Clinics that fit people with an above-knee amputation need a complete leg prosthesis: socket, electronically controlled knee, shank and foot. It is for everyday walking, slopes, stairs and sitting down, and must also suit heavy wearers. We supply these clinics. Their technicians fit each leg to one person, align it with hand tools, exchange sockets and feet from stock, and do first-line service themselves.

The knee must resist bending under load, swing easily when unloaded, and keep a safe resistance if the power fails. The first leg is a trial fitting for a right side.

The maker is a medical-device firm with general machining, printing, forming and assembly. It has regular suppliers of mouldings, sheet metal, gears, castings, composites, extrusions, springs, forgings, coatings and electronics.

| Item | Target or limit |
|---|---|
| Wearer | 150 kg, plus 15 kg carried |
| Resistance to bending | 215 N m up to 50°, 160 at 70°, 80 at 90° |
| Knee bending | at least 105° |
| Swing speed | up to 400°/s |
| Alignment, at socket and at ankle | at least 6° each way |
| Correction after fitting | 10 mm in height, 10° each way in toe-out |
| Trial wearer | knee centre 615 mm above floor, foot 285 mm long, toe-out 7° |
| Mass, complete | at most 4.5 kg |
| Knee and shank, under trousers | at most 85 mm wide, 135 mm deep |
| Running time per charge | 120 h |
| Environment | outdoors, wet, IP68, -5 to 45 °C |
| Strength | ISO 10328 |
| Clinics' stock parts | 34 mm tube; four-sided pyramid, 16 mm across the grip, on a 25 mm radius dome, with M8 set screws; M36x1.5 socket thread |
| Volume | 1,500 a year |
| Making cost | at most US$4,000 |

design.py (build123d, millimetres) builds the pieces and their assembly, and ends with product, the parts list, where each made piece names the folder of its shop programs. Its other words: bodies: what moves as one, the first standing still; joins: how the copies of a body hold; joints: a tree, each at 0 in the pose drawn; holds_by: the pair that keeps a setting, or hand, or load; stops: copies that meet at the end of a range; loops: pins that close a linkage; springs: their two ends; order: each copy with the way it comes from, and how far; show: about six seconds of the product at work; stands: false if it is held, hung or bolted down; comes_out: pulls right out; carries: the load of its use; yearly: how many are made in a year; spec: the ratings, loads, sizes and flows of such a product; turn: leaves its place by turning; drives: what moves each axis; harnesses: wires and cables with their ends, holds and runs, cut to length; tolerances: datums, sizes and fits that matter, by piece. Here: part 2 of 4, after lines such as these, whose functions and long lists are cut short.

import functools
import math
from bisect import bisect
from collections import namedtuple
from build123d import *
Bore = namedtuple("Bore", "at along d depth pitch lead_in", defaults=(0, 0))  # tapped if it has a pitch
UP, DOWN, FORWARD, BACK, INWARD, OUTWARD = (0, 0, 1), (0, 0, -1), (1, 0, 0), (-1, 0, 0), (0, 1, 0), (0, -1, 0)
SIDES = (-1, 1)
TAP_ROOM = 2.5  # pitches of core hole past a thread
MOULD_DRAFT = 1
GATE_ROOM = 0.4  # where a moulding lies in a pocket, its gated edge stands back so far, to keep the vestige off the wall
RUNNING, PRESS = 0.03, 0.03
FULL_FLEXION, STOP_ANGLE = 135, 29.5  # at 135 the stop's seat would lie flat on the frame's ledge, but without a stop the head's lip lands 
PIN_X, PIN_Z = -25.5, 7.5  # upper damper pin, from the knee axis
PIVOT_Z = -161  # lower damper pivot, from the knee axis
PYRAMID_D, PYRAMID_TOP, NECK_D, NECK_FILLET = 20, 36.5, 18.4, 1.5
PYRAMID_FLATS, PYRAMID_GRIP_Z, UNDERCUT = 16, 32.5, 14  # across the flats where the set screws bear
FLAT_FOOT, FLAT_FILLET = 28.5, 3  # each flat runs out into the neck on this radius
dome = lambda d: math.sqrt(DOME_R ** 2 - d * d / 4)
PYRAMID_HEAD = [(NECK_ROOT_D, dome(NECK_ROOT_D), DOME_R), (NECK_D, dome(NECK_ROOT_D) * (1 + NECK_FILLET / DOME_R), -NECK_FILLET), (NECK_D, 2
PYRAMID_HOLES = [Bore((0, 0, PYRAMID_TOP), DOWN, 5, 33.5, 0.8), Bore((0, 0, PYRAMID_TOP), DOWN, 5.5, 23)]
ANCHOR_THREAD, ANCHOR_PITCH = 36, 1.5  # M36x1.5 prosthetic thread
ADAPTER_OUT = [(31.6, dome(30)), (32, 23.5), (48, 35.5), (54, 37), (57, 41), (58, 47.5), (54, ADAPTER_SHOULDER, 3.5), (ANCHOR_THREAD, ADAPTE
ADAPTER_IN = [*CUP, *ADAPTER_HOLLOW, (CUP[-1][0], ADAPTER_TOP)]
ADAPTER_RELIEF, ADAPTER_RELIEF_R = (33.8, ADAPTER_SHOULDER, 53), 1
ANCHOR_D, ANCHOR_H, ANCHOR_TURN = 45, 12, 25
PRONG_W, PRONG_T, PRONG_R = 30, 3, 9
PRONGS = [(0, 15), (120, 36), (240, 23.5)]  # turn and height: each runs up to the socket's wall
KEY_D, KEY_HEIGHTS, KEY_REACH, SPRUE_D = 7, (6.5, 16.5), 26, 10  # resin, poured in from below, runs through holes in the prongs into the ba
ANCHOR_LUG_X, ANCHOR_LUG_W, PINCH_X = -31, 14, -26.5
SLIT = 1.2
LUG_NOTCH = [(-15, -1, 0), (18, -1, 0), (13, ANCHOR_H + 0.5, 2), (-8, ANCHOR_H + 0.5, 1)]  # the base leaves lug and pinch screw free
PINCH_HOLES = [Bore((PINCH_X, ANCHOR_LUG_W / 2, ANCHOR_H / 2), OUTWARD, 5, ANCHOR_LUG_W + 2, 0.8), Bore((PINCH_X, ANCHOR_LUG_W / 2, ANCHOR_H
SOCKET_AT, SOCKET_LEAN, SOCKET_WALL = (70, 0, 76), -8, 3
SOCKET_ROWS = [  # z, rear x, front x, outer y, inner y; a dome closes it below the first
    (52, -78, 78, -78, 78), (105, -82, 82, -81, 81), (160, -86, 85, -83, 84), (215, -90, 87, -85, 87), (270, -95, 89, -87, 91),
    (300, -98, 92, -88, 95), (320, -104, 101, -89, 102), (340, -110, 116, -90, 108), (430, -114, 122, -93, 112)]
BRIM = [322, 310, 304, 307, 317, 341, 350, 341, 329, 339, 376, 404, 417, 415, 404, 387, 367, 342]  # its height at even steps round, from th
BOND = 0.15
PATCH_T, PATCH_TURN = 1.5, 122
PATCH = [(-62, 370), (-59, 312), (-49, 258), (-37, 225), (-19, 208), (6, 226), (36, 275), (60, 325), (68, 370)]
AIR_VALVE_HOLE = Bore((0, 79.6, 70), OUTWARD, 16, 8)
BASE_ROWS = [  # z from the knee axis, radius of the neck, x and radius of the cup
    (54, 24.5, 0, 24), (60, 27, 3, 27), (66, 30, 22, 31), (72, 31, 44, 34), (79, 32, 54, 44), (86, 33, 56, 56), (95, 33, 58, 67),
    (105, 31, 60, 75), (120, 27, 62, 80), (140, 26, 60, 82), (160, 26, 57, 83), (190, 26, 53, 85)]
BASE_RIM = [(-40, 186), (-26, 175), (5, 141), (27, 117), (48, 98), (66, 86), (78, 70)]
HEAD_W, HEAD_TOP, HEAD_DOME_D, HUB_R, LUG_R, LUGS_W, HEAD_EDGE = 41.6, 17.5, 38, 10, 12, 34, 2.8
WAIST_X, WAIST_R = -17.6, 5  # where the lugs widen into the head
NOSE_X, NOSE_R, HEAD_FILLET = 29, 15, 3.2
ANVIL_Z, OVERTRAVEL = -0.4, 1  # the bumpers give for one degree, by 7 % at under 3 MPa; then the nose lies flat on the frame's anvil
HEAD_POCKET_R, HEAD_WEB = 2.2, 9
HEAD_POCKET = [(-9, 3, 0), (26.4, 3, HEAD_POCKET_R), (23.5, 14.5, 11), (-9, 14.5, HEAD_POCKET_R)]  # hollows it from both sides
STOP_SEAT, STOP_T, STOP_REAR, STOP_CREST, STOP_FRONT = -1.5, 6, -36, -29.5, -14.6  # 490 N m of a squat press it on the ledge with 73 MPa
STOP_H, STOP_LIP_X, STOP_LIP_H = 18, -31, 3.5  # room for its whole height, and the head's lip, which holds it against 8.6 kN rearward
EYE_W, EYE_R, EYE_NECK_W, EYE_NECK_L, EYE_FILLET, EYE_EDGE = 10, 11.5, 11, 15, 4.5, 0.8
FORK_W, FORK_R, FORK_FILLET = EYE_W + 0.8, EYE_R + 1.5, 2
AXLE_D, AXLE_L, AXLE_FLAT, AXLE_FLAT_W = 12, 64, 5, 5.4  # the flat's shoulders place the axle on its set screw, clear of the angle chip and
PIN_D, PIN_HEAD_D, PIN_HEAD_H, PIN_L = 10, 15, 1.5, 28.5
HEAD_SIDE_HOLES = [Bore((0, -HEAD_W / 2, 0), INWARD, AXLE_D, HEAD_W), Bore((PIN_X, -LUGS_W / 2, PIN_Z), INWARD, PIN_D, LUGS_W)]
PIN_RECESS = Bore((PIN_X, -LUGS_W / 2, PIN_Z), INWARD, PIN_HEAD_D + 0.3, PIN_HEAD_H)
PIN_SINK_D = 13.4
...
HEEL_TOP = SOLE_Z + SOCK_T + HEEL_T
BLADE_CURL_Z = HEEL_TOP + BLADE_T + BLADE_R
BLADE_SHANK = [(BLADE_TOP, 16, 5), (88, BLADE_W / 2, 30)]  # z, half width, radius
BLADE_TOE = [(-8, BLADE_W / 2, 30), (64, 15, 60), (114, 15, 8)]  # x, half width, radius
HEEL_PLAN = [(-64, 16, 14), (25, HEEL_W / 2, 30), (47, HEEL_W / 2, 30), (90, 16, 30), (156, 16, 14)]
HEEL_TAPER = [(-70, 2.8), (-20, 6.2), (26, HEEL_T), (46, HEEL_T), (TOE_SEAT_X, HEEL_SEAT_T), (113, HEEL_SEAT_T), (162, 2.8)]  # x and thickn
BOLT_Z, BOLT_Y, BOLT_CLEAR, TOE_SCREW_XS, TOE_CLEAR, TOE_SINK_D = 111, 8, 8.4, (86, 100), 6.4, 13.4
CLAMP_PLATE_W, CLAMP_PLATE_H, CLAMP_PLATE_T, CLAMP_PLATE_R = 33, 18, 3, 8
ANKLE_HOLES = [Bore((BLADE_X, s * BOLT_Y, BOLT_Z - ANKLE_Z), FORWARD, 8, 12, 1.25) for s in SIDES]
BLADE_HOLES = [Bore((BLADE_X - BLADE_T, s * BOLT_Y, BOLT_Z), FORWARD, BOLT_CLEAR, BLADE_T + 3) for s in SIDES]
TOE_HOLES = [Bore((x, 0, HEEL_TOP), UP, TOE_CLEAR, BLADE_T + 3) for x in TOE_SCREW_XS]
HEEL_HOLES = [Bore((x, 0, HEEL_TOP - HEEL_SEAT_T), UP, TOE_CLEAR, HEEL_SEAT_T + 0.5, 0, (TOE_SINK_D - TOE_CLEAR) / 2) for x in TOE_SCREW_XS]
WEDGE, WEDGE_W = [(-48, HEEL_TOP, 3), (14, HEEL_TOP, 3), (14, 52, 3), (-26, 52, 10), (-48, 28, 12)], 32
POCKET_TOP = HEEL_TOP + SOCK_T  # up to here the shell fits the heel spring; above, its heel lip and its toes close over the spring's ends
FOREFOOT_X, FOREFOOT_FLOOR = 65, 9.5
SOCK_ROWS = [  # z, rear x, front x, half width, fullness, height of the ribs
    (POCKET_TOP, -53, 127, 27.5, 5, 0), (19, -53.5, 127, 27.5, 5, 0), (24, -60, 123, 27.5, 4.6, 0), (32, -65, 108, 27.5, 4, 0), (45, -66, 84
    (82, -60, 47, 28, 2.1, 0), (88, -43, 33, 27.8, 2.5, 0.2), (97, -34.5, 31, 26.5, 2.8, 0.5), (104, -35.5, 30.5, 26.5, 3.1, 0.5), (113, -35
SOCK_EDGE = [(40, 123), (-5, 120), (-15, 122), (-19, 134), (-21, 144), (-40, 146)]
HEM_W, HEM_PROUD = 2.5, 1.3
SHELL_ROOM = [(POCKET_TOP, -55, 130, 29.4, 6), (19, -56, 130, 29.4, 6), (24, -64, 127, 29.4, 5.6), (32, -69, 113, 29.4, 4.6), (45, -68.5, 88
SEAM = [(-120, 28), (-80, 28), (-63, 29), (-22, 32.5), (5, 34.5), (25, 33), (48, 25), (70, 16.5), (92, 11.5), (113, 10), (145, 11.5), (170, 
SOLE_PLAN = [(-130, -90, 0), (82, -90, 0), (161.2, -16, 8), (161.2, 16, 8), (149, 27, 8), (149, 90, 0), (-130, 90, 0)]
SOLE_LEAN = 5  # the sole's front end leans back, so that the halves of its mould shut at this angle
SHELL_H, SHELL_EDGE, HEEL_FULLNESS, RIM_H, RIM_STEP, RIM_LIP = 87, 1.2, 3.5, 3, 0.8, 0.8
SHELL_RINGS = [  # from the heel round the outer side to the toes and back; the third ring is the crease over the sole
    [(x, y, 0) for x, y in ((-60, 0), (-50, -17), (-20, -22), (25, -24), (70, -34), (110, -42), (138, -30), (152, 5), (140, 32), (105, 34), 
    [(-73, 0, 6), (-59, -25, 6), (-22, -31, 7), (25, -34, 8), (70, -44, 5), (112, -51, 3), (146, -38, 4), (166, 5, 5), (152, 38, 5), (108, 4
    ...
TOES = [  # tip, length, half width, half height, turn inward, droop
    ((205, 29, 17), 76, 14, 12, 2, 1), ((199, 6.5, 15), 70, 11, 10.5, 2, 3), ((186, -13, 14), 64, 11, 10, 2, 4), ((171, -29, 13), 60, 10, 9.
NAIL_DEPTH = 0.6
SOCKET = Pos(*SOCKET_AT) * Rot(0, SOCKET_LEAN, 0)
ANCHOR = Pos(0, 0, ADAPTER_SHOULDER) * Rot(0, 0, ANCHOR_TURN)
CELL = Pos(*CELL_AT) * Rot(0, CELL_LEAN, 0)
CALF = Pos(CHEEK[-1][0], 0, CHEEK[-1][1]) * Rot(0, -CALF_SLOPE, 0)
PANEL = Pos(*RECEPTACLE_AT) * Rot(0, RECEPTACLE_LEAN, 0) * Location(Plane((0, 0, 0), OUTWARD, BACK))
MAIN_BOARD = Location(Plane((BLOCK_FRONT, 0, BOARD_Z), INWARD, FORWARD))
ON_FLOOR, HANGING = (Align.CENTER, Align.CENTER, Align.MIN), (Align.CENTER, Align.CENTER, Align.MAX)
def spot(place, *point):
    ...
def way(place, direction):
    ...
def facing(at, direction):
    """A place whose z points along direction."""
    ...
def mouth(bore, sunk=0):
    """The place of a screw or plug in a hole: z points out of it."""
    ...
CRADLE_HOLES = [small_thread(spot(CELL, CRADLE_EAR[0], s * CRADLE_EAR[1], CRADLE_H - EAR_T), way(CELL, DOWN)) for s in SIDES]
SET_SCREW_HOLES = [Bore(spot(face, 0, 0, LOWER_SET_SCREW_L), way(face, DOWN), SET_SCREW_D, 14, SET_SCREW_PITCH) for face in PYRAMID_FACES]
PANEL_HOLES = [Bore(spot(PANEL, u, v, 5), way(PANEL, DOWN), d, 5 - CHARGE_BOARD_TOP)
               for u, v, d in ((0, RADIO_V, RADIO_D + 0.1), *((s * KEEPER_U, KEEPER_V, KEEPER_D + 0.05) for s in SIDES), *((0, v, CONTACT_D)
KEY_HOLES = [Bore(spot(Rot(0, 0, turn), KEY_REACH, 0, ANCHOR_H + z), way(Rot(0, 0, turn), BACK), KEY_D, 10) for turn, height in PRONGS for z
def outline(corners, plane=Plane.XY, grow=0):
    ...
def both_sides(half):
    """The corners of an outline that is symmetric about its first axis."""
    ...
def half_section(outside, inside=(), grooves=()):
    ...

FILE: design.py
def drilled(*bores):
    """The room that holes take: threads at their major diameter, with the core hole beyond."""
    rooms = []
    for at, along, d, depth, pitch, lead_in in bores:
        start = [(d + 2 * lead_in, 0), (d, lead_in)] if lead_in else [(d, 0)]
        core = [(d - pitch, depth), (d - pitch, depth + TAP_ROOM * pitch)] if pitch else []
        with BuildPart() as room:
            revolve(half_section([*start, (d, depth), *core]), Axis.Z)
        rooms.append(facing(at, along) * room.part)
    return rooms


def turned(outside, inside=(), grooves=(), holes=()):
    with BuildPart() as piece:
        revolve(half_section(outside, inside, grooves), Axis.Z)
        for room in drilled(*holes):
            add(room, mode=Mode.SUBTRACT)
    return piece.part


def sleeve(outer, inner, length):
    return turned([(outer, 0), (outer, length)], [(inner, 0), (inner, length)])


def spaced(a, b, steps):
    return [a + (b - a) * k / steps for k in range(steps + 1)]


def row_at(rows, z):
    """The sizes at z, on curves through the rows that never overshoot them."""
    k = min(max(bisect([r[0] for r in rows], z) - 1, 0), len(rows) - 2)
    rate = lambda i: [(b - a) / (rows[i + 1][0] - rows[i][0]) for a, b in zip(rows[i], rows[i + 1])]
    slope = lambda i: [2 * p * q / (p + q) if p * q > 0 else 0 for p, q in zip(rate(max(i - 1, 0)), rate(min(i, len(rows) - 2)))]
    h = rows[k + 1][0] - rows[k][0]
    t = (z - rows[k][0]) / h
    return [(1 + 2 * t) * (1 - t) ** 2 * a + t * (1 - t) ** 2 * h * p + t * t * (3 - 2 * t) * b + t * t * (t - 1) * h * q for a, b, p, q in zip(rows[k], rows[k + 1], slope(k), slope(k + 1))][1:]


def oval(x0, x1, y0, y1, fullness, turn):
    """A point on an oval between these limits; fullness 2 is an ellipse, 5 nearly a box."""
    c, s = math.cos(turn), math.sin(turn)
    r = (abs(c) ** fullness + abs(s) ** fullness) ** (-1 / fullness)
    return (x0 + x1) / 2 + (x1 - x0) / 2 * r * c, (y0 + y1) / 2 + (y1 - y0) / 2 * r * s


def loop(points):
    return Wire([Edge.make_spline(points, periodic=True, parameters=list(range(len(points) + 1)))])


def ring(z, x0, x1, y0, y1, fullness=2, count=20):
    return loop([(*oval(x0, x1, y0, y1, fullness, t), z) for t in spaced(0, math.tau, count)[:-1]])


# Socket

def socket_sizes(z, wall):
    below, sizes, above = (row_at(SOCKET_ROWS, z + step) for step in (-5, 0, 5))
    return [v - wall * math.copysign(math.hypot(1, (b - a) / 10), v) for a, v, b in zip(below, sizes, above)]


@functools.cache
def socket_skin(wall=0.0, top=SOCKET_ROWS[-1][0]):
    """The socket's outer shape, less wall all round."""
    end = SOCKET_ROWS[0][0]
    rings = [ring(end - (end - wall) * math.cos(t), *(v * math.sin(t) for v in socket_sizes(end, wall))) for t in spaced(0.1, math.pi / 2, 8)[:-1]]
    return Solid.make_loft(rings + [ring(z, *socket_sizes(z, wall)) for z in spaced(end, top, 28)])


def brim_line(radius, z=None):
    return loop([(radius * math.cos(t), radius * math.sin(t), z or height) for t, height in zip(spaced(0, math.tau, len(BRIM)), BRIM)])


@functools.cache
def over_brim():
    lines = [brim_line(60), brim_line(150), brim_line(150, 450), brim_line(60, 450)]
    return Solid(Shell([Face.make_surface_from_curves(a.edge(), b.edge()) for a, b in zip(lines, lines[1:] + lines[:1])])).fix()


def make_test_socket():
    with BuildPart() as socket:
        add(socket_skin())
        add(socket_skin(SOCKET_WALL, SOCKET_ROWS[-1][0] + 1), mode=Mode.SUBTRACT)
        add(over_brim(), mode=Mode.SUBTRACT)
        add(drilled(AIR_VALVE_HOLE), mode=Mode.SUBTRACT)
    return socket.part


def make_brim_patch():
    with BuildPart() as patch:
        with BuildSketch(Plane.YZ.rotated((0, 0, PATCH_TURN))):
            with BuildLine():
                Spline(*PATCH)
                Line(PATCH[0], PATCH[-1])
            make_face()
        extrude(amount=140, dir=way(Rot(0, 0, PATCH_TURN), FORWARD))
        add(socket_skin(-BOND - PATCH_T), mode=Mode.INTERSECT)
        add(socket_skin(-BOND), mode=Mode.SUBTRACT)
        add(over_brim(), mode=Mode.SUBTRACT)
    return patch.part


def base_ring(z):
    """The taut line round neck and cup at this height."""
    neck, x, cup = row_at(BASE_ROWS, z)
    middle = 0.6 * x
    reach = lambda t: max(neck - middle * math.cos(t), cup + (x - middle) * math.cos(t))
    radius = lambda t: min(reach(t + a) / math.cos(a) for a in spaced(-1, 1, 80))
    return loop([(middle + radius(t) * math.cos(t), radius(t) * math.sin(t), z) for t in spaced(0, math.tau, 28)[:-1]])


def prongs(play=0.0):
    with BuildPart() as fingers:
        for turn, height in PRONGS:
            corners = both_sides([(0, PRONG_W / 2, 0), (ANCHOR_H + height, PRONG_W / 2, PRONG_R)])
            extrude(outline(corners, Plane(Rot(0, 0, turn) * Location(Plane((ANCHOR_D / 4, 0, 0), UP, FORWARD))), play), ANCHOR_D / 2, dir=way(Rot(0, 0, turn), FORWARD))
    with BuildPart() as arms:
        with BuildSketch(Plane((0, 0, ANCHOR_H), BACK, UP)):
            Circle(ANCHOR_D / 2 + play)
            Circle(ANCHOR_D / 2 - PRONG_T - play, mode=Mode.SUBTRACT)
        extrude(amount=ANCHOR_D)
        add(fingers.part, mode=Mode.INTERSECT)
    return arms.part


def make_anchor_resin():
    with BuildPart() as resin:
        with Locations((0, 0, ANCHOR_H)):
            Cylinder(SPRUE_D / 2, KEY_HEIGHTS[-1] + KEY_D / 2 + 0.5, align=ON_FLOOR)
        for key in drilled(*(h._replace(depth=KEY_REACH - SPRUE_D / 4) for h in KEY_HOLES)):
            add(key)
    return resin.part


def make_socket_base():
    with BuildPart() as base:
        add(Solid.make_loft([base_ring(z) for z in spaced(BASE_ROWS[0][0], BASE_ROWS[-1][0], 30)]))
        with BuildSketch(Plane.XZ):
            with BuildLine():
                Spline(*BASE_RIM)
                Polyline(BASE_RIM[-1], (170, BASE_RIM[-1][1]), (170, 200), (BASE_RIM[0][0], 200), BASE_RIM[0])
            make_face()
        extrude(amount=100, both=True, mode=Mode.SUBTRACT)
        add(SOCKET * socket_skin(-BOND), mode=Mode.SUBTRACT)
        with Locations(ANCHOR):
            Cylinder(ANCHOR_D / 2 + BOND, ANCHOR_H, align=ON_FLOOR, mode=Mode.SUBTRACT)
        add(ANCHOR * prongs(BOND), mode=Mode.SUBTRACT)
        add(ANCHOR * make_anchor_resin(), mode=Mode.SUBTRACT)
        extrude(outline(LUG_NOTCH, Plane(ANCHOR * Location(Plane.YZ.offset(-ANCHOR_D / 4)))), ANCHOR_D, dir=way(ANCHOR, BACK), mode=Mode.SUBTRACT)
        with Locations(ANCHOR * mouth(PINCH_HOLES[0])):
            Cylinder(PINCH_HOLES[0].d, ANCHOR_D, align=ON_FLOOR, mode=Mode.SUBTRACT)
    return base.part


def anchor_blank():
    with BuildPart() as blank:
        with BuildSketch():
            Circle(ANCHOR_D / 2)
            with Locations((ANCHOR_LUG_X / 2, 0)):
                RectangleRounded(-ANCHOR_LUG_X, ANCHOR_LUG_W, 1)
        extrude(amount=ANCHOR_H)
        add(prongs())
    return blank.part


def make_socket_anchor():
    with BuildPart() as anchor:
        add(anchor_blank())
        Hole(ANCHOR_THREAD / 2)
        with Locations((-ANCHOR_D / 2, 0, 0)):
            Box(ANCHOR_D / 2, SLIT, ANCHOR_H, align=ON_FLOOR, mode=Mode.SUBTRACT)
        add(drilled(*PINCH_HOLES, *KEY_HOLES), mode=Mode.SUBTRACT)
    return anchor.part


def make_socket_adapter():
    with BuildPart() as adapter:
        add(turned(ADAPTER_OUT, ADAPTER_IN, [ADAPTER_RELIEF], SET_SCREW_HOLES))
        fillet(adapter.edges().filter_by(GeomType.CIRCLE).filter_by(lambda edge: math.isclose(2 * edge.radius, ADAPTER_RELIEF[0])), ADAPTER_RELIEF_R)
    return adapter.part


# Knee head

def round_pyramid():
    """What the four undercut flats take from a round head."""
    flat = lambda z: (PYRAMID_FLATS / 2 + (z - PYRAMID_GRIP_Z) * math.tan(math.radians(UNDERCUT)), z)
    with BuildPart() as waste:
        with BuildSketch(*(Plane.XZ.rotated((0, 0, 90 * k)) for k in range(4))):
            with BuildLine():
                face = Line(flat(PYRAMID_TOP), flat(FLAT_FOOT))
                root = JernArc(face @ 1, face % 1, FLAT_FILLET, 90 + UNDERCUT)
                Polyline(root @ 1, (PYRAMID_FLATS, (root @ 1).Y), (PYRAMID_FLATS, PYRAMID_TOP), face @ 0)
            make_face()
        extrude(amount=PYRAMID_FLATS, both=True)
    return waste.part


def under_nose(x):
    return x, ANVIL_Z + x * math.tan(math.radians(OVERTRAVEL))


def head_profile():
    rear = PIN_X - LUG_R
    with BuildSketch(Plane.XZ) as profile:
        with Locations((PIN_X, PIN_Z)):
            Circle(LUG_R)
            Rectangle(3 * LUG_R, 2 * LUG_R, align=(Align.CENTER, Align.MAX), mode=Mode.SUBTRACT)
        add(outline([(rear, STOP_SEAT - STOP_LIP_H, 0), (STOP_LIP_X, STOP_SEAT - STOP_LIP_H, 0.7), (STOP_LIP_X, STOP_SEAT, 0.5), (0, STOP_SEAT, 0), (*under_nose(0), 0), (*under_nose(NOSE_X), 1), (NOSE_X, HEAD_TOP, NOSE_R), (PIN_X, HEAD_TOP, 0), (rear, PIN_Z, 0)]))
        Circle(HUB_R)
        corners = [(-HUB_R, STOP_SEAT), (HUB_R, 0), (PIN_X + LUG_R / 2, HEAD_TOP)]
        fillet([profile.vertices().sort_by_distance((*c, 0))[0] for c in corners], HEAD_FILLET)
    return profile.sketch


def head_waist(side):
    return [(-50, side * LUGS_W / 2, 0), (WAIST_X + WAIST_R, side * LUGS_W / 2, WAIST_R), (WAIST_X + WAIST_R, side * 32, 0), (-50, side * 32, 0)]


def head_pocket(side):
    with BuildSketch(Plane.XZ.offset(-side * HEAD_WEB / 2)) as pocket:
        add(outline(HEAD_POCKET))
        Circle(HUB_R, mode=Mode.SUBTRACT)
        fillet([pocket.vertices().sort_by_distance((s * HUB_R, 0, 0))[0] for s in SIDES], HEAD_POCKET_R)
    with BuildPart() as room:
        extrude(pocket.sketch, HEAD_W / 2, dir=(0, side, 0))
        fillet(room.faces().sort_by(Axis((0, 0, 0), (0, side, 0)))[0].edges(), 1)
    return room.part


def head_fork():
    """The room of the rod eye between the lugs."""
    end, top = PIN_X + FORK_R, PIN_Z + FORK_R
    with BuildPart() as fork:
        extrude(outline([(-70, -HUB_R, 0), (end, -HUB_R, 0), (end, top, FORK_R), (-70, top, 0)], Plane.XZ), FORK_W / 2, both=True)
        fillet(fork.edges().filter_by(lambda e: abs(e.center().Y) > 1 and e.center().X > -60 and e.center().Z > 1 - HUB_R), FORK_FILLET)
    return fork.part


def make_knee_head():
    with BuildPart() as head:
        extrude(head_profile(), HEAD_W / 2, both=True)
        for s in SIDES:
            extrude(outline(head_waist(s)), 30, both=True, mode=Mode.SUBTRACT)
        fillet(head.edges().filter_by(Axis.Y, reverse=True).filter_by(lambda e: e.center().X < WAIST_X + WAIST_R - 0.5 and e.center().Z > 0), HEAD_EDGE)
        add(turned([(HEAD_DOME_D, dome(HEAD_DOME_D)), *PYRAMID_HEAD]))
        for room in (round_pyramid(), head_fork(), *map(head_pocket, SIDES)):
            add(room, mode=Mode.SUBTRACT)
        for room in drilled(*HEAD_SIDE_HOLES, PIN_RECESS, *PYRAMID_HOLES, *STOP_HOLES, Bore((PIN_X, LUGS_W / 2, PIN_Z), OUTWARD, PIN_D, 3, 0, (PIN_SINK_D - PIN_D) / 2)):
            add(room, mode=Mode.SUBTRACT)
    return head.part


def stop_section():
    wedge = math.radians(STOP_ANGLE)
    on_face = lambda x: (x, x * math.tan(wedge) + STOP_SEAT / math.cos(wedge) - STOP_SEAT)
    step = STOP_LIP_X + RUNNING
    return outline([(STOP_FRONT, 0, 0.5), (step, 0, 0.7), (step, -STOP_LIP_H, 0.5), (STOP_REAR, -STOP_LIP_H, 0.5), (STOP_REAR, -STOP_T, 3), (*on_face(STOP_CREST), 1), (*on_face(STOP_FRONT), 0.5)], Plane.XZ)


def make_flexion_stop():
    with BuildPart() as stop:
        extrude(stop_section(), LUGS_W / 2, both=True)
        extrude(outline(STOP_NOTCH), STOP_H, dir=DOWN, mode=Mode.SUBTRACT)
        for pair in STOP_SCREW_HOLES:
            add(drilled(*pair), mode=Mode.SUBTRACT)
    return stop.part


def make_knee_axle():
    with BuildPart() as axle:
        add(turned(AXLE_OUT, holes=[MAGNET_CUP_SEAT]))
        with Locations((AXLE_FLAT, 0, 0)):
            Box(AXLE_D, AXLE_D, AXLE_FLAT_W, align=(Align.MIN, Align.CENTER, Align.CENTER), mode=Mode.SUBTRACT)
    return axle.part

def make_magnet_cup():
    return turned(MAGNET_CUP_OUT, holes=[MAGNET_HOLE])


def make_damper_pin():
    return turned(PIN_OUT, grooves=[PIN_RELIEF], holes=PIN_HOLES)


# Frame and its covers

def frame_section(z, wall, rear_wall):
    rear, front, half, fullness, crease, scoop = row_at(FRAME_ROWS, z)
    rear, front, half = rear + rear_wall, front - wall, half - wall

    def turn(x):
        c = (2 * x - rear - front) / (front - rear)
        return math.atan2((1 - abs(c) ** fullness) ** (1 / fullness), c)

    def point(t, sunk):
        lean = abs(oval(rear, front, -half, half, fullness, t)[1]) * math.tan(math.radians(CAST_DRAFT))
        return Vector(*oval(rear + lean, front - lean, sunk - half, half - sunk, fullness, t), z)

    a, b, edges = turn(crease + SCOOP_BAND), turn(crease), []
    for side in SIDES:
        for t0, t1, d0, d1, count in ((0, a, scoop, scoop, 8), (a, b, scoop, 0, 3), (b, math.pi, 0, 0, 8)):
            at = lambda k: point(side * (t0 + (t1 - t0) * k / count), d0 + (d1 - d0) * k / count)
            ends = [(at(0.01) - at(0)) * 100, (at(count) - at(count - 0.01)) * 100]
            edges.append(Edge.make_spline([at(k) for k in range(count + 1)], ends, parameters=list(range(count + 1)), scale=False))
    return Wire(edges)


@functools.cache
def frame_skin():
    with BuildPart() as skin:
        add(Solid.make_loft([frame_section(z, 0, 0) for z in spaced(FRAME_END, FRAME_TOP + 3, 34)]))
        fillet(skin.faces().sort_by(Axis.Z)[0].edges(), FRAME_END_R)
    return skin.solid()


@functools.cache
def frame_opening():
    """All that lies over the frame's rim: the open top and back."""
    calf_end, crown = spot(CALF, -45, 0, 0)[::2], (CHEEK[0][0] + CHEEK_R, FRAME_TOP)
    with BuildPart() as opening:
        with BuildSketch(Plane.XZ):
            with BuildLine():
                Polyline(CHEEK[-1], calf_end, (calf_end[0], 40), (52, 40), (52, FRONT_DIP[1]), FRONT_DIP)
                TangentArc((18, FRAME_TOP), FRONT_DIP, tangent=(1, 0))
                Line((18, FRAME_TOP), crown)
                RadiusArc(crown, CHEEK[0], -CHEEK_R)
                Spline(*CHEEK)
            make_face()
        extrude(amount=FRAME_HALF + 9, both=True)
    return opening.part


@functools.cache
def rim_bevel():
    """What the bevel takes from the outer edge of the rim, round both cheeks and the calf; it runs out toward the front."""
    flanks = (frame_skin() - frame_opening()).faces().filter_by(GeomType.BSPLINE).filter_by(lambda face: face.area > 1000)
    rim = Wire(flanks.edges().filter_by(lambda edge: edge.bounding_box().min.Z > FRAME_FLOOR and edge.center().X < NOSE_X))

    def section(t):
        at = rim @ t
        out = min(flanks, key=lambda face: face.distance_to(at)).normal_at(at)
        off = out.cross(rim % t).normalized()
        off *= math.copysign(1, off.dot(Vector(-1, 0, 1)))
        at += out * 1.2 * BEVEL_DEPTH * max(0, 1 - 25 * min(t, 1 - t))
        slope = off * BEVEL_W - out * BEVEL_DEPTH
        return Wire.make_polygon([at - off * BEVEL_W - slope * 0.4, at - off * BEVEL_W + slope * 2, at + (out + off) * BEVEL_W])

    return Solid.make_loft([section(t) for t in spaced(0, 1, 79)])


@functools.cache
def frame_room(stock=0.0):
    """The hollow of the frame; stock stays on the anvil and on the faces of the bearing bosses."""
    struck = Rot(0, -FULL_FLEXION, 0) * Pos(0, 0, STOP_SEAT)  # the face on which the flexion stop lands
    with BuildPart() as ledges:
        with Locations((LEDGE_X, 0, LEDGE_TOP)):
            Box(40, LEDGE_W, LEDGE_TOP - LEDGE_FOOT, align=(Align.MIN, Align.CENTER, Align.MAX))
        with Locations((0, 0, LEDGE_ARCH_Z)):
            Box(120, LEDGE_ARCH_W, 30, align=HANGING, mode=Mode.SUBTRACT)
        with Locations(struck):
            Box(120, 120, 30, align=ON_FLOOR, mode=Mode.SUBTRACT)
        extrude(outline(both_sides(ANVIL), Plane.XY.offset(LEDGE_TOP)), ANVIL_Z + stock - LEDGE_TOP, dir=UP)
    with BuildPart() as room:
        add(Solid.make_loft([frame_section(z, FRAME_WALL, FRAME_REAR_WALL) for z in spaced(FRAME_FLOOR, FRAME_TOP + 4, 27)]))
        add(ledges.part, mode=Mode.SUBTRACT)
        for s, hole in zip(SIDES, CRADLE_HOLES):
            with BuildSketch(Plane.XZ.offset(-s * (BOSS_Y - stock))):
                add(outline([(-15, BOSS_FOOT, 8), (12.5, BOSS_FOOT, 4), (12.5, 14, 12), (-15, 14, 12)]))
            extrude(amount=20, dir=(0, s, 0), mode=Mode.SUBTRACT)
            extrude(outline(CHEEK_RIB, Plane.XZ.offset(-s * CHEEK_RIB_Y)), 20, dir=(0, s, 0), mode=Mode.SUBTRACT)
            extrude(outline(CAP, Plane.XZ.offset(-s * (CAP_Y - FRAME_WALL)), 1.2), 10, dir=(0, s, 0), mode=Mode.SUBTRACT)
            extrude(outline(INSERT, Plane.XZ.offset(-s * INSERT_PAD_Y), 2.5), 15, dir=(0, s, 0), mode=Mode.SUBTRACT)
            with Locations(facing((0, s * PIVOT_BOSS_Y, PIVOT_Z), (0, s, 0))):
                Cylinder(PIVOT_BOSS_D / 2, 6, align=ON_FLOOR, mode=Mode.SUBTRACT)
            with BuildSketch(Plane(CELL * Pos(CRADLE_EAR[0], s * (CRADLE_EAR[1] + 6), CRADLE_H - EAR_T))):
                RectangleRounded(EAR_W, 17, 2)
            extrude(amount=-10, mode=Mode.SUBTRACT)
            with BuildSketch(Plane.XY.offset(FRAME_END)):
                with Locations((0, s * 1.5 * TUBE_STOP_Y)):
                    RectangleRounded(TUBE_STOP_W, TUBE_STOP_Y, 1.5)
            extrude(amount=MOST_INSERTION + TUBE_STOP_T, mode=Mode.SUBTRACT)
    return room.part


def shin_panel():
    with BuildPart() as panel:
        extrude(outline(SHIN_PANEL, Plane.YZ.offset(10)), 50, dir=FORWARD)
        add(Pos(SHIN_PANEL_PROUD, 0, 0) * frame_skin(), mode=Mode.INTERSECT)
    return panel.part


def behind_calf(corners, grow=0.0):
    with BuildPart() as prism:
        extrude(outline(corners, Plane.YZ.offset(-45), grow), 40, dir=BACK)
    return prism.part


def cover_recess():
    with BuildPart() as recess:
        add(behind_calf(COVER, 0.3))
        add(Pos(COVER_SUNK, 0, 0) * frame_skin(), mode=Mode.SUBTRACT)
    return recess.part


def bumper_plan(grow=0.0):
    with BuildSketch() as plan:
        SlotOverall(BUMPER_L + 2 * grow, BUMPER_W + 2 * grow, rotation=90)
    return plan.sketch


def make_frame():
    with BuildPart() as frame:
        add(frame_skin())
        add(shin_panel())
        for room in (frame_opening(), rim_bevel(), frame_room(), cover_recess(), behind_calf(SLIT_WINDOW)):
            add(room, mode=Mode.SUBTRACT)
        for s in SIDES:
            for corners, y in ((CAP, CAP_Y), (INSERT, INSERT_Y)):
                extrude(outline(corners, Plane.XZ.offset(-s * y), BOND), 10, dir=(0, s, 0), mode=Mode.SUBTRACT)
            extrude(Pos(BUMPER_X, s * BUMPER_Y) * bumper_plan(), BUMPER_H, dir=DOWN, mode=Mode.SUBTRACT)
        add(drilled(*BEARING_SEATS, *PIVOT_HOLES, *ANGLE_BOARD_HOLES, ANGLE_WIRE_HOLE, *CRADLE_HOLES, TUBE_SEAT), mode=Mode.SUBTRACT)
        add(drilled(AXLE_SEAL_SEAT, ANGLE_WIRE_SPOT), mode=Mode.SUBTRACT)
        for pair in zip(*CLAMP_HOLES):
            add(drilled(*pair), mode=Mode.SUBTRACT)
        with BuildSketch(Plane.XZ):
            SlotCenterPoint((SAW_END[0], FRAME_END), SAW_END, SAW_D)
        extrude(amount=SLIT / 2, both=True, mode=Mode.SUBTRACT)
    return frame.part


def set_back(corners, side, by):
    """The same outline with the corners that lie furthest to one side moved in."""
    reach = lambda x, y: x * side[0] + y * side[1]
    most = max(reach(x, y) for x, y, _ in corners)
    return [(x - by * side[0], y - by * side[1], r) if reach(x, y) == most else (x, y, r) for x, y, r in corners]


def drafted(sketch, height, edge):
    with BuildPart() as prism:
        extrude(sketch, height, dir=UP)
        draft(prism.faces().filter_by(Plane.XY, reverse=True), Plane.XY, 2 * MOULD_DRAFT)
        fillet(prism.edges().group_by(Axis.Z)[-1], edge)
    return prism.part


def hollow_cap(corners, height, gate_side, dish=None):
    with BuildPart() as cap:
        add(drafted(outline(set_back(corners, gate_side, GATE_ROOM)), height, CAP_EDGE))
        add(drafted(outline(set_back(corners, gate_side, GATE_ROOM / 2), grow=-CAP_WALL), height - CAP_H + CAP_ROOM, CAP_FILLET), mode=Mode.SUBTRACT)
        if dish:
            loft([outline(dish, Plane.XY.offset(height - DISH_DEPTH), -1.2), outline(dish, Plane.XY.offset(height))], mode=Mode.SUBTRACT)
            with Locations((*CAP_DOT, height - DISH_DEPTH)):
                Cone(CAP_DOT_D / 2, CAP_DOT_D / 2 - CAP_DOT_H, CAP_DOT_H, align=ON_FLOOR)
    return cap.part


def other_hand(piece):
    with BuildPart() as mirrored:
        mirror(piece, Plane.XY)
    return mirrored.part


def make_outer_knee_cap():
    return hollow_cap(CAP, CAP_H, (0, 1), CAP_DISH)


def make_inner_knee_cap():
    return other_hand(make_outer_knee_cap())


def make_outer_side_insert():
    return hollow_cap(INSERT, INSERT_H, (-1, 0))


def make_inner_side_insert():
    return other_hand(make_outer_side_insert())


def cover_face():
    """All that lies ahead of the rear cover's outer face, within its outline."""
    face = COVER_SUNK - 0.1 - COVER_T
    with BuildPart() as solid:
        add(behind_calf(COVER))
        split(bisect_by=Plane.XY.offset(COVER[0][1] - GATE_ROOM), keep=Keep.BOTTOM)
        add(Pos(face, 0, 0) * frame_skin(), mode=Mode.INTERSECT)
        for corners, sunk in COVER_FIELDS:
            add(behind_calf(corners) - Pos(face + sunk, 0, 0) * frame_skin(), mode=Mode.SUBTRACT)
    return solid.part


def cover_back():
    return Pos(COVER_SUNK - 0.1, 0, 0) * frame_skin()


def make_rear_cover():
    with BuildPart() as cover:
        add(cover_face())
        add(cover_back(), mode=Mode.SUBTRACT)
    return cover.part


def make_calf_pad():
    whole = lambda half, shift=0: [(u + shift, v) for u, v in half] + [(u + shift, -v) for u, v in half[-2::-1]]
    with BuildPart() as pad:
        with BuildSketch():
            with BuildLine():
                edge = Spline(*whole(PAD))
                Line(edge @ 0, edge @ 1)
            make_face()
        extrude(amount=PAD_T)
        fillet(pad.edges().group_by(Axis.Z)[-1].sort_by(SortBy.LENGTH)[-1], PAD_T / 2)
        with BuildSketch():
            RectangleRounded(2 * PAD_NOTCH, PAD_NOTCH_W, 5)
        extrude(amount=PAD_T, mode=Mode.SUBTRACT)
        with BuildSketch():  # lip that locates it in the frame
            with BuildLine():
                outer, inner = Spline(*whole(PAD_LIP)), Spline(*whole([(u, 0.94 * v) for u, v in PAD_LIP], 1.3))
                Line(outer @ 0, inner @ 0)
                Line(outer @ 1, inner @ 1)
            make_face()
        extrude(amount=-2.5)
    return pad.part


def make_extension_bumper():
    with BuildPart() as bumper:
        extrude(bumper_plan(0.2), BUMPER_FOOT, taper=MOULD_DRAFT)
        extrude(bumper.faces().sort_by(Axis.Z)[-1], BUMPER_H - BUMPER_FOOT, taper=BUMPER_TAPER)
        fillet(bumper.edges().group_by(Axis.Z)[-1], 0.6)
    return bumper.part


def make_pivot_pin():
    with BuildPart() as pin:
        add(turned(PIVOT_OUT, grooves=[PIVOT_RELIEF], holes=[Bore((0, 0, PIVOT_OUT[0][1]), UP, PIVOT_KEY, PIVOT_KEY_DEPTH + 1)]))
        with BuildSketch(Plane.XY.offset(PIVOT_OUT[0][1])):
            RegularPolygon(PIVOT_KEY / 2, 6, major_radius=False)
        extrude(amount=PIVOT_KEY_DEPTH, mode=Mode.SUBTRACT)
    return pin.part


def cradle_room():
    with BuildPart() as room:
        with BuildSketch():
            RectangleRounded(CELL_T + 2 * CRADLE_PLAY, CELL_W + 2 * CRADLE_PLAY, CELL_R + CRADLE_PLAY)
        extrude(amount=CRADLE_H, taper=-0.6)
        fillet(room.edges().group_by(Axis.Z)[0], CRADLE_WALL / 2)
    return room.part


def make_battery_cradle():
    with BuildPart() as cradle:
        grow = CRADLE_PLAY + CRADLE_WALL
        with BuildSketch(Plane.XY.offset(-CRADLE_WALL)):
            RectangleRounded(CELL_T + 2 * grow, CELL_W + 2 * grow, CELL_R + grow)
        extrude(amount=CRADLE_H + CRADLE_WALL, taper=-0.6)
        fillet(cradle.edges().group_by(Axis.Z)[0], 1.5 * CRADLE_WALL)
        with BuildSketch(Plane.XY.offset(CRADLE_H)):
            with Locations((CRADLE_EAR[0], 0)):
                SlotCenterToCenter(2 * CRADLE_EAR[1], EAR_W, rotation=90)
                with GridLocations(0, 2 * CRADLE_EAR[1], 1, 2):
                    Circle(SMALL_CLEAR / 2, mode=Mode.SUBTRACT)
        extrude(amount=-EAR_T)
        fillet(cradle.edges(Select.NEW).group_by(Axis.Z)[0], CRADLE_WALL / 2)
        add(cradle_room(), mode=Mode.SUBTRACT)
        Hole(2)  # drain
    return cradle.part


# Damper

def cylinder_foot():
    with BuildSketch() as foot:
        Circle(BARREL_D / 2)
        RectangleRounded(TRUNNION_W, 2 * TRUNNION_Y, 1)
        fillet(foot.vertices().filter_by(lambda v: abs(abs(v.X) - TRUNNION_W / 2) < 0.01 and abs(v.Y) < BARREL_D / 2), FOOT_FILLET)
    return foot.sketch


def cylinder_barrel():
    """The barrel with the riser's rib at its back and a flat front for the main board."""
    r, back = BARREL_D / 2, RISER_X - RIB_R
    with BuildSketch() as barrel:
        add(outline([(BLOCK_FRONT, -r, 0), (BLOCK_FRONT, r, 0), (back, r, RIB_R), (back, 7.5, RIB_R), (-10, -r, r)]))
    return barrel.sketch


def board_relief():
    """Air behind the main board, round its two bosses."""
    with BuildSketch(Plane(MAIN_BOARD)) as relief:
        Rectangle(BOARD_W + 2, BOARD_H + 4)
        with GridLocations(2 * (BOARD_SCREW_Y + BOARD_BOSS_D), 0, 2, 1):
            SlotCenterToCenter(2 * BOARD_BOSS_D, BOARD_BOSS_D, mode=Mode.SUBTRACT)
    return relief.sketch


def block_step(rear):
    return outline(both_sides([(rear, TRUNNION_Y, 8), (BLOCK_FRONT, TRUNNION_Y, 6)]))


def block_flanks(side):
    """Over and under a trunnion's pad the block is narrower."""
    return [outline([(-50, z0, 9), (28, z0, 9), (28, z1, 9), (-50, z1, 9)], Plane.XZ.offset(-side * BLOCK_W / 2)) for z0, z1 in ((TRUNNION_W / 2, FLANGE_Z), (FOOT_Z - 13, -TRUNNION_W / 2))]


def cylinder_deck():
    return outline(housing_corners(HOUSING_ROWS[0][0]), grow=GASKET_OVER - GASKET_W - 0.2)


def make_cylinder():
    levels = [(FOOT_Z, cylinder_foot()), *((z, block_step(rear)) for z, rear in BLOCK_STEPS), (FLANGE_Z, outline(FLANGE)), (LAND_Z, cylinder_deck()), (DECK_Z, cylinder_barrel()), (RIB_TOP, None)]
    with BuildPart() as cylinder:
        for (z0, sketch), (z1, _) in zip(levels, levels[1:]):
            extrude(Pos(0, 0, z0) * sketch, z1 - z0, dir=UP)
        with Locations((0, 0, RIB_TOP)):
            Cylinder(BARREL_D / 2 - 0.1, BARREL_TOP - RIB_TOP, align=ON_FLOOR)
        for s in SIDES:
            for flank in block_flanks(s):
                extrude(flank, 10, dir=(0, s, 0), mode=Mode.SUBTRACT)
        extrude(board_relief(), BOARD_GAP, dir=BACK, mode=Mode.SUBTRACT)
        add([turned(CHAMBER), turned(RESERVOIR)], mode=Mode.SUBTRACT)
        for holes in ([*END_THREADS, *SLEEVE_BORES, *CHECK_SEATS, RELIEF_SEAT, *PLUG_SEATS, *TRUNNION_SEATS, FILL_HOLE, *OUTLET_THREADS, WIRE_SEAT],
                      [CAP_SEAL_SEAT, RISER_PLUG_SEAT, RISER[0], RELIEF_OUTLET, CHECK_INLET, WIRE_HOLE, *PORTS, *RETURNS, *TRUNNION_THREADS],
                      [RISER[1], ROD_PORT, *DROPS, *HOUSING_HOLES, *PLATE_HOLES, *DOWEL_HOLES, *BOARD_HOLES]):
            add(drilled(*holes), mode=Mode.SUBTRACT)
        for hole in (*RISER, CHECK_SEATS[0], WIRE_SEAT):  # the drills' points
            with Locations(mouth(hole, hole.depth)):
                Cone(0, hole.d / 2, 0.3 * hole.d, align=HANGING, mode=Mode.SUBTRACT)
    return cylinder.part


def eye_profile():
    with BuildSketch(Plane.XZ) as profile:
        Circle(EYE_R)
        Rectangle(EYE_NECK_W, EYE_NECK_L, align=(Align.CENTER, Align.MAX))
        fillet(profile.vertices().filter_by(lambda v: -EYE_R < v.Y < -1), EYE_FILLET)
    return profile.sketch


def make_rod_eye():
    with BuildPart() as eye:
        extrude(eye_profile(), EYE_W / 2, both=True)
        chamfer(eye.edges().filter_by(lambda e: abs(e.center().Y) > 1), EYE_EDGE)
        for room in drilled(*EYE_HOLES):
            add(room, mode=Mode.SUBTRACT)
    return eye.part


def make_piston_rod():
    with BuildPart() as rod:
        add(turned(ROD_OUT, grooves=ROD_RELIEFS))
        with Locations(*((0, s * (ROD_FLATS + ROD_D) / 2, ROD_L) for s in SIDES)):
            Box(ROD_D, ROD_D, ROD_FLATS_L, align=HANGING, mode=Mode.SUBTRACT)
    return rod.part


def make_piston():
    return turned(PISTON_OUT, grooves=[PISTON_GROOVE], holes=[PISTON_HOLE, *PISTON_PIN_HOLES])


def make_extension_spring():
    return sleeve(ASSIST_D, ASSIST_D - 2 * ASSIST_WIRE, ASSIST_FITTED)


def make_rod_guide():
    return turned(GUIDE_OUT, GUIDE_IN, [GUIDE_GROOVE])


def make_gland_nut():
    return turned(GLAND_OUT, GLAND_IN, [GLAND_GROOVE], GLAND_PIN_HOLES)


def make_accumulator_piston():
    return turned(FLOAT_OUT, grooves=[FLOAT_GROOVE], holes=[FLOAT_POCKET, FLOAT_THREAD])


def make_accumulator_cap():
    return turned(END_CAP_OUT, grooves=[END_CAP_RELIEF], holes=[END_CAP_POCKET, *END_CAP_HOLES])


def make_accumulator_spring():
    return sleeve(SPRING_D, SPRING_D - 2 * SPRING_WIRE, SPRING_FITTED)

def make_valve_sleeve():
    with BuildPart() as valve_sleeve:
        add(turned(SLEEVE_OUT, SLEEVE_IN, [FEED_GROOVE, SLEEVE_GROOVE], ORIFICES))
        with BuildSketch(Plane.XY.offset(SLEEVE_TOP)):
            Circle(SLEEVE_D)
            add(outline(SLEEVE_LUG), mode=Mode.SUBTRACT)
        extrude(amount=SLEEVE_LUG_TOP - SLEEVE_TOP, mode=Mode.SUBTRACT)
    return valve_sleeve.part


def make_valve_spool():
    with BuildPart() as spool:
        add(turned(SPOOL_OUT, grooves=[DRAIN_GROOVE, SPOOL_GROOVE, SPOOL_RELIEF], holes=[SPOOL_BORE, *SPOOL_SIDE_HOLES]))
        with Locations(*((0, s * (SPOOL_BLADE_T + DOG_D) / 2, SLEEVE_TOP) for s in SIDES)):
            Box(DOG_D, DOG_D, DOG_D, align=ON_FLOOR, mode=Mode.SUBTRACT)
        with BuildSketch(Plane.XY.offset(ORIFICE_ZS[0])):
            Circle(SPOOL_D)
            add(outline(METER_LAND), mode=Mode.SUBTRACT)
        extrude(amount=METER_W / 2, both=True, mode=Mode.SUBTRACT)
    return spool.part


def make_valve_retainer():
    return turned(RETAINER_OUT, holes=RETAINER_HOLES)


def make_drive_dog():
    """Fast on the motor's shaft; its slot turns the spool's blade and leaves it free to find its bore."""
    with BuildPart() as dog:
        add(turned(DOG_OUT, holes=DOG_HOLES))
        with Locations((0, 0, DOG_SLOT_Z)):
            Box(2 * DOG_D, SPOOL_BLADE_T + DOG_PLAY, DOG_D, align=HANGING, mode=Mode.SUBTRACT)
    return dog.part


def make_motor_plate():
    with BuildPart() as plate:
        extrude(outline(PLATE), PLATE_T)
        with Locations(*(h.at[:2] for h in PLATE_HOLES)):
            Hole(SMALL_CLEAR / 2)
        add(drilled(*PLATE_PILOTS, *PLATE_DOWEL_HOLES), mode=Mode.SUBTRACT)
        with Locations(*(facing((SPOOL_X, s * SPOOL_Y + k * MOTOR_SCREWS / 2, 0), DOWN) for s in SIDES for k in SIDES)):
            CounterSinkHole(MOTOR_CLEAR / 2, MOTOR_SINK_D / 2, counter_sink_angle=90)
    return plate.part


# Electronics housing

def housing_corners(z, wall=0.0):
    rear, front, half, radius = row_at(HOUSING_ROWS, z)
    rear += wall * math.hypot(1, row_at(HOUSING_ROWS, z + 0.5)[0] - row_at(HOUSING_ROWS, z - 0.5)[0])
    return [(rear, wall - half, radius - wall), (front - wall, wall - half, HOUSING_FRONT_R - wall), (front - wall, half - wall, HOUSING_FRONT_R - wall), (rear, half - wall, radius - wall)]


@functools.cache
def housing_skin(wall=0.0):
    with BuildPart() as skin:
        loft([outline(housing_corners(z, wall), Plane.XY.offset(z)) for z in spaced(HOUSING_ROWS[0][0], HOUSING_ROWS[-1][0] - wall, 9)])
        fillet(skin.edges().group_by(Axis.Z)[-1], HOUSING_EDGE - wall)
    return skin.part


def housing_ears():
    with BuildPart() as ears:
        with BuildSketch(Plane.XY.offset(LAND_Z)):
            for x, y, _ in (h.at for h in HOUSING_HOLES[1::2]):
                SlotCenterPoint((x, 0), (x, y), EAR_W)
            with Locations(*(h.at[:2] for h in HOUSING_HOLES)):
                Circle(SMALL_CLEAR / 2, mode=Mode.SUBTRACT)
        extrude(amount=HOUSING_EAR_H)
        extrude(outline(housing_corners(HOUSING_ROWS[0][0]), Plane.XY.offset(LAND_Z), GASKET_OVER + 0.3), GASKET_FITTED, mode=Mode.SUBTRACT)  # the ears limit the gasket's squeeze
    return ears.part


def housing_face():
    back = lambda z: (row_at(HOUSING_ROWS, z)[0] - FACE_PROUD, z)
    foot, top = HOUSING_ROWS[0][0], HOUSING_ROWS[-1][0]
    with BuildPart() as face:
        with BuildSketch(Plane.XZ):
            with BuildLine():
                Spline(FACE_CREASE, *(back(row[0]) for row in HOUSING_ROWS[3:]))
                Polyline(back(top), (0, top), (0, foot), back(foot), FACE_CREASE)
            make_face()
        extrude(amount=FRAME_HALF, both=True)
        extrude(outline(FACE_PLATE, Plane.YZ), 50, dir=BACK, mode=Mode.INTERSECT)
        fillet([edge for f in face.faces() if f.normal_at().X < -0.5 for edge in f.edges() if edge.center().Z > foot + 1], FACE_EDGE)
    return face.part


def housing_collar():
    root, roof, radius = COLLAR_D + 0.3, HOUSING_ROWS[-1][0] - HOUSING_WALL, HOUSING_WALL / 2
    return turned([(COLLAR_D, COLLAR_FOOT), (root, roof - radius), (root + 2 * radius, roof, -radius), (root + 2 * radius, roof + radius)])


def housing_rod_hole():
    return Pos(0, 0, COLLAR_FOOT) * turned([(COLLAR_BORE + 0.6, 0), (COLLAR_BORE, 0.5), (COLLAR_BORE - 0.15, HOUSING_ROWS[-1][0] - COLLAR_FOOT)])


def housing_windows():
    """The charging recess and the status light's slot, which a side core forms."""
    with BuildPart() as windows:
        extrude(outline(RECEPTACLE, Plane(PANEL).offset(RECEPTACLE_FLOOR)), 50, dir=BACK)
        with BuildSketch(Plane(PANEL).offset(RECEPTACLE_FLOOR - LIGHT_H / 2)):
            with Locations((0, LIGHT_V)):
                SlotOverall(LIGHT_L + 0.4, LIGHT_W, rotation=90)
        extrude(amount=2, dir=BACK, both=True)
    return windows.part


def housing_grip():
    """The shallow slot under the crease, which a second side core forms."""
    with BuildPart() as grip:
        with BuildSketch(Plane.YZ.offset(GRIP_FLOOR)):
            with Locations((0, GRIP_Z)):
                SlotOverall(GRIP_L, GRIP_W)
        extrude(amount=30, dir=BACK)
    return grip.part


def make_electronics_housing():
    with BuildPart() as housing:
        add(housing_skin())
        add(housing_face())
        add(housing_ears())
        add(housing_skin(HOUSING_WALL), mode=Mode.SUBTRACT)
        add(housing_collar())
        add([housing_rod_hole(), housing_windows(), housing_grip()], mode=Mode.SUBTRACT)
        add(drilled(*PANEL_HOLES), mode=Mode.SUBTRACT)
    return housing.part


def make_housing_gasket():
    corners = housing_corners(HOUSING_ROWS[0][0])
    with BuildPart() as gasket:
        extrude(outline(corners, grow=GASKET_OVER), GASKET_T)
        extrude(outline(corners, grow=GASKET_OVER - GASKET_W), GASKET_T, mode=Mode.SUBTRACT)
    return gasket.part


def make_status_light_guide():
    with BuildPart() as guide:
        with BuildSketch():
            SlotOverall(LIGHT_L + 1, LIGHT_W + 1, rotation=90)
        extrude(amount=0.8)
        fillet(guide.edges().group_by(Axis.Z)[-1], 0.4)
        with BuildSketch():
            SlotOverall(LIGHT_L - 0.1, LIGHT_W - 0.1, rotation=90)
        extrude(amount=-LIGHT_H, taper=MOULD_DRAFT)
    return guide.part


def make_charging_contact():
    return turned(CONTACT_OUT)


# Circuit boards, bare

def make_main_board():
    with BuildPart() as board:
        with BuildSketch():
            RectangleRounded(BOARD_W, BOARD_H, 2)
            with GridLocations(2 * BOARD_SCREW_Y, 0, 2, 1):
                Circle(BOARD_HOLE_D / 2, mode=Mode.SUBTRACT)
        extrude(amount=BOARD_T)
    return board.part


def make_angle_board():
    with BuildPart() as board:
        extrude(outline(CAP, grow=-CAP_WALL - 0.4), THIN_BOARD_T)
        with Locations(*(h.at[::2] for h in ANGLE_BOARD_HOLES)):
            Hole(MOTOR_CLEAR / 2)
    return board.part


def make_charge_board():
    with BuildPart() as board:
        extrude(outline(CHARGE_BOARD), THIN_BOARD_T)
        with Locations(*((0, v) for v in CONTACT_VS)):
            Hole(CONTACT_HOLE_D / 2)
    return board.part


def make_pylon_board():
    with BuildPart() as board:
        Cylinder(PYLON_BOARD_D / 2, BOARD_T, align=ON_FLOOR)
    return board.part


# Pylon

def make_pylon_tube():
    with BuildPart() as tube:
        Cylinder(TUBE_D / 2, TUBE_L, align=ON_FLOOR)
        Hole(TUBE_D / 2 - TUBE_WALL)
        with BuildSketch(Plane.XZ):
            with Locations(*((TUBE_D / 2 - depth, SCALE_Z + k * SCALE_PITCH / 2) for k, depth in enumerate(TICK_DEPTHS))):
                with GridLocations(0, SCALE_PITCH, 1, SCALE_STEPS, align=Align.MIN):
                    Rectangle(TUBE_WALL, TICK_W, align=(Align.MIN, Align.CENTER))
        extrude(amount=TUBE_D / 2, both=True, mode=Mode.SUBTRACT)
        add(drilled(DRAIN_HOLE), mode=Mode.SUBTRACT)
    return tube.part


def make_pylon_ring():
    return turned([(RING_D, 0), (RING_D - 0.15, RING_H)], RING_IN)


def make_pylon_receiver():
    return turned(RECEIVER_OUT, RECEIVER_IN, holes=SET_SCREW_HOLES)


def make_pylon_cap():
    with BuildPart() as cap:
        add(turned(PYLON_CAP_OUT))
        add(Pos(0, PYLON_PADS_Y, PYLON_CAP_H) * turned(PYLON_BOSS))
        for room in (turned(PYLON_CAP_ROOM), *drilled(*PYLON_WIRE_HOLES)):
            add(room, mode=Mode.SUBTRACT)
    return cap.part


# Foot

def ankle_room():
    with BuildPart() as room:
        extrude(outline([*ANKLE_BACK, (40, ANKLE_BACK[-1][1], 0), (40, ANKLE_BACK[0][1], 0)], Plane.XZ), ANKLE_W / 2 - ANKLE_WALL, both=True)
        fillet(room.edges().filter_by(lambda e: abs(e.center().Y) > 1 and e.center().X < 0), ANKLE_FILLET)
        add(turned(ANKLE_ROOM), mode=Mode.INTERSECT)
    return room.part


def ankle_pockets():
    with BuildPart() as pockets:
        for s in SIDES:
            extrude(outline(ANKLE_POCKET, Plane.XZ.offset(-s * ANKLE_RIB / 2)), ANKLE_POCKET_W, dir=(0, s, 0))
        fillet(pockets.faces().filter_by(Plane.XZ).edges().filter_by(lambda e: e.center().Z > ANKLE_POCKET[0][1] + 0.1), ANKLE_POCKET_R)
    return pockets.part


def ankle_casting(stock=0.0):
    """stock stays on the seat of the toe spring."""
    x, z = BLADE_X - stock, ANKLE_STEP - stock
    seat = [(-40, z, 0), (x, z, 0), (x, ANKLE_END, ANKLE_SEAT_R), (0, ANKLE_END, 0), (0, ANKLE_END - 5, 0), (-40, ANKLE_END - 5, 0)]
    with BuildPart() as adapter:
        add(turned(ANKLE_OUT))
        add(round_pyramid(), mode=Mode.SUBTRACT)
        Box(100, ANKLE_W, 100, mode=Mode.INTERSECT)
        fillet(adapter.faces().filter_by(Plane.XZ).edges().filter_by(lambda e: e.center().Z > ANKLE_END + 1), ANKLE_BLEND)
        extrude(outline(seat, Plane.XZ), ANKLE_W, both=True, mode=Mode.SUBTRACT)
        with BuildSketch(Plane.XZ):
            Polygon(*ANKLE_SLOPE, (ANKLE_SLOPE[0][0], ANKLE_SLOPE[1][1]), align=None)
        extrude(amount=ANKLE_W, both=True, mode=Mode.SUBTRACT)
        for s in SIDES:
            extrude(outline(ANKLE_CAP, Plane.XZ.offset(s * ANKLE_W / 2), BOND), ANKLE_CAP_SUNK, both=True, mode=Mode.SUBTRACT)
        for room in (ankle_room(), ankle_pockets(), *drilled(ANKLE_CORE)):
            add(room, mode=Mode.SUBTRACT)
    return adapter.part


def make_foot_adapter():
    with BuildPart() as adapter:
        add(ankle_casting())
        add(drilled(*ANKLE_HOLES), mode=Mode.SUBTRACT)
    return adapter.part


def make_ankle_cap():
    return hollow_cap(ANKLE_CAP, ANKLE_CAP_H, (0, -1))


def blade_views():
    """The toe spring's outline from behind and from below."""
    return outline(both_sides([*BLADE_SHANK, (0, BLADE_W / 2, 0)]), Plane.ZY), outline(both_sides([(-BLADE_R, BLADE_W / 2, 0), *BLADE_TOE]))


def make_toe_spring():
    with BuildPart() as blade:
        with BuildSketch(Plane.XZ):
            with BuildLine():
                ends = []
                for t, z in ((0, HEEL_TOP + TOE_SEAT_T), (BLADE_T, HEEL_TOP)):
                    shank = Line((BLADE_X - t, BLADE_TOP), (BLADE_X - t, BLADE_CURL_Z))
                    curl = JernArc(shank @ 1, shank % 1, BLADE_R + t, 90)
                    toe = Polyline(curl @ 1, (TOE_SEAT_X, z), (BLADE_TOE[-1][0], z))
                    ends.append((shank @ 0, toe @ 1))
                for a, b in zip(*ends):
                    Line(a, b)
            make_face()
        extrude(amount=BLADE_W / 2, both=True)
        for view in blade_views():
            extrude(view, BLADE_TOP, both=True, mode=Mode.INTERSECT)
        add(drilled(*BLADE_HOLES, *TOE_HOLES), mode=Mode.SUBTRACT)
    return blade.part


def heel_leaf(grow=0.0):
    underside = [(x, HEEL_TOP - t - grow, 0) for x, t in HEEL_TAPER]
    with BuildPart() as leaf:
        extrude(outline(both_sides(HEEL_PLAN), grow=grow), HEEL_TOP + grow, dir=UP)
        extrude(outline([*underside, (underside[-1][0], 0, 0), (underside[0][0], 0, 0)], Plane.XZ), HEEL_W, both=True, mode=Mode.SUBTRACT)
    return leaf.part


def make_heel_spring():
    with BuildPart() as blade:
        add(heel_leaf())
        add(drilled(*HEEL_HOLES), mode=Mode.SUBTRACT)
    return blade.part


def make_clamp_plate():
    with BuildPart() as plate:
        with BuildSketch():
            RectangleRounded(CLAMP_PLATE_W, CLAMP_PLATE_H, CLAMP_PLATE_R)
            with GridLocations(2 * BOLT_Y, 0, 2, 1):
                Circle(BOLT_CLEAR / 2, mode=Mode.SUBTRACT)
        extrude(amount=CLAMP_PLATE_T)
    return plate.part


def make_heel_wedge():
    with BuildPart() as wedge:
        with BuildSketch(Plane.XZ):
            add(outline(WEDGE))
            with Locations((BLADE_X + BLADE_R, BLADE_CURL_Z)):
                Circle(BLADE_R + BLADE_T, mode=Mode.SUBTRACT)
        extrude(amount=WEDGE_W / 2, both=True)
    return wedge.part


def toe(length, half_width, half_height, less=0.0):
    """A toe along x with its tip at the origin: round at the end, with a slight waist, and tapering into the foot."""
    size = lambda share: (less - half_height * share, half_height * share - less, less - half_width * share, half_width * share - less)
    end = 1.2 * half_height
    rows = [(-length, 0.55), (-0.7 * length, 0.98), (-0.45 * length, 0.96), (-end, 1)]
    rings = [ring(z, *size(*row_at(rows, z)), 2.3, 12) for z in spaced(-length, -end, 12)]
    rings += [ring(-end + (end - less) * math.sin(t), *size(math.cos(t)), 2.3, 12) for t in spaced(0, 1.4, 4)[1:]]
    return Rot(0, 90, 0) * Solid.make_loft(rings)


@functools.cache
def shell_skin():
    lines = [loop(points) for points in SHELL_RINGS]
    with BuildPart() as skin:
        add(Solid(Shell([Face(lines[0]), *Shell.make_loft(lines[:3]).faces(), *Shell.make_loft(lines[2:]).faces(), Face(lines[-1])])).fix())
        rim = loop([Vector(p) - Vector(p[:2]).normalized() * RIM_STEP for p in SHELL_RINGS[-1]])
        extrude(Face(rim), RIM_H, dir=UP)
        fillet(skin.edges().sort_by(Axis.Z)[-1], SHELL_EDGE)
        for tip, length, half_width, half_height, turn, droop in TOES:
            with BuildPart(mode=Mode.PRIVATE) as nail:
                with BuildSketch():
                    with Locations((-0.85 * half_width, 0)):
                        RectangleRounded(1.2 * half_width, 1.1 * half_width, 0.4 * half_width)
                extrude(amount=2 * half_height)
                add(toe(length, half_width, half_height, NAIL_DEPTH), mode=Mode.SUBTRACT)
            add(Pos(*tip) * Rot(0, 0, turn) * Rot(0, droop, 0) * (toe(length, half_width, half_height) - nail.part))
    return skin.part


@functools.cache
def shell_room():
    def section(z, grow=0.0):
        rear, front, half, fullness = row_at(SHELL_ROOM, z)
        rear, front, half = rear - grow, front + grow, half + grow
        heel, forefoot = (rear, -rear, -half, half, min(fullness, HEEL_FULLNESS)), (-front, front, -half, half, fullness)
        return loop([(*oval(*(forefoot if math.cos(t) > 0 else heel), t), z) for t in spaced(0, math.tau, 32)[:-1]])

    with BuildPart() as forefoot:  # here the pocket's walls end with the sole
        extrude(Face(section(POCKET_TOP)), POCKET_TOP - FOREFOOT_FLOOR, dir=DOWN)
        split(bisect_by=Plane.YZ.offset(FOREFOOT_X))
    with BuildPart() as room:
        add(Solid.make_loft([section(z) for z in spaced(POCKET_TOP, SHELL_H - RIM_H, 24)]))
        add(heel_leaf(SOCK_T))
        add(forefoot.part)
        extrude(Face(section(SHELL_H - RIM_H, -RIM_LIP)), RIM_H + 1, dir=UP)  # within the rim's lip
    return room.part


@functools.cache
def under_seam():
    with BuildPart() as under:
        with BuildSketch(Plane.XZ):
            with BuildLine():
                Spline(*SEAM)
                Polyline(SEAM[-1], (SEAM[-1][0], -50), (SEAM[0][0], -50), SEAM[0])
            make_face()
        extrude(amount=100, both=True)
    return under.part


def sole_region():
    with BuildPart() as region:
        extrude(outline(SOLE_PLAN, Plane.XY.offset(-SHELL_H / 2)), SHELL_H, dir=UP)
        draft(region.faces().filter_by(Plane.XY, reverse=True), Plane.XY, SOLE_LEAN)
        add(under_seam(), mode=Mode.INTERSECT)
    return region.part


def shell_part(mode):
    with BuildPart() as shell:
        add(shell_skin())
        add(shell_room(), mode=Mode.SUBTRACT)
        add(sole_region(), mode=mode)
    return shell.part


def make_foot_shell():
    return shell_part(Mode.SUBTRACT)


def make_foot_shell_sole():
    return shell_part(Mode.INTERSECT)


# Bought parts

def make_foot_sock():
    def section(z, wall):
        rear, front, half, fullness, rib = row_at(SOCK_ROWS, z)
        slopes = [math.hypot(1, (b - a) / 2) for a, b in zip(row_at(SOCK_ROWS, z - 1), row_at(SOCK_ROWS, z + 1))]
        rear, front, half = rear + wall * slopes[0], front - wall * slopes[1], half - wall
        return loop([(*oval(rear - r, front + r, -half - r, half + r, fullness, t), z) for k, t in enumerate(spaced(0, math.tau, 56)[:-1]) for r in [1.6 * rib * (k % 2) * (not wall)]])

    top = SOCK_ROWS[-1][0]
    heights = spaced(POCKET_TOP, top, 28)
    over_edge = [(x, z, 0) for x, z in (*SOCK_EDGE[::-1], (SOCK_EDGE[0][0], top + 5), (SOCK_EDGE[-1][0], top + 5))]
    with BuildPart() as hem:
        add(Solid.make_loft([section(z, -HEM_PROUD) for z in heights[-9:]]))
        extrude(outline(over_edge, Plane.XZ, HEM_W), 40, both=True, mode=Mode.INTERSECT)
    with BuildPart() as throat:
        extrude(Face(section(POCKET_TOP + SOCK_T, 1.2 * SOCK_T)), 2 * SOCK_T, dir=DOWN)
        extrude(outline(both_sides(HEEL_PLAN)), top, mode=Mode.INTERSECT)
    with BuildPart() as sock:
        add(Solid.make_loft([section(z, 0) for z in heights]))
        add([heel_leaf(SOCK_T), hem.part])
        add(Solid.make_loft([section(z, SOCK_T) for z in [POCKET_TOP + SOCK_T, *heights[1:-1], top + 1]]), mode=Mode.SUBTRACT)
        for room in (heel_leaf(), throat.part):
            add(room, mode=Mode.SUBTRACT)
        extrude(outline(over_edge, Plane.XZ), 40, both=True, mode=Mode.SUBTRACT)
    return sock.part
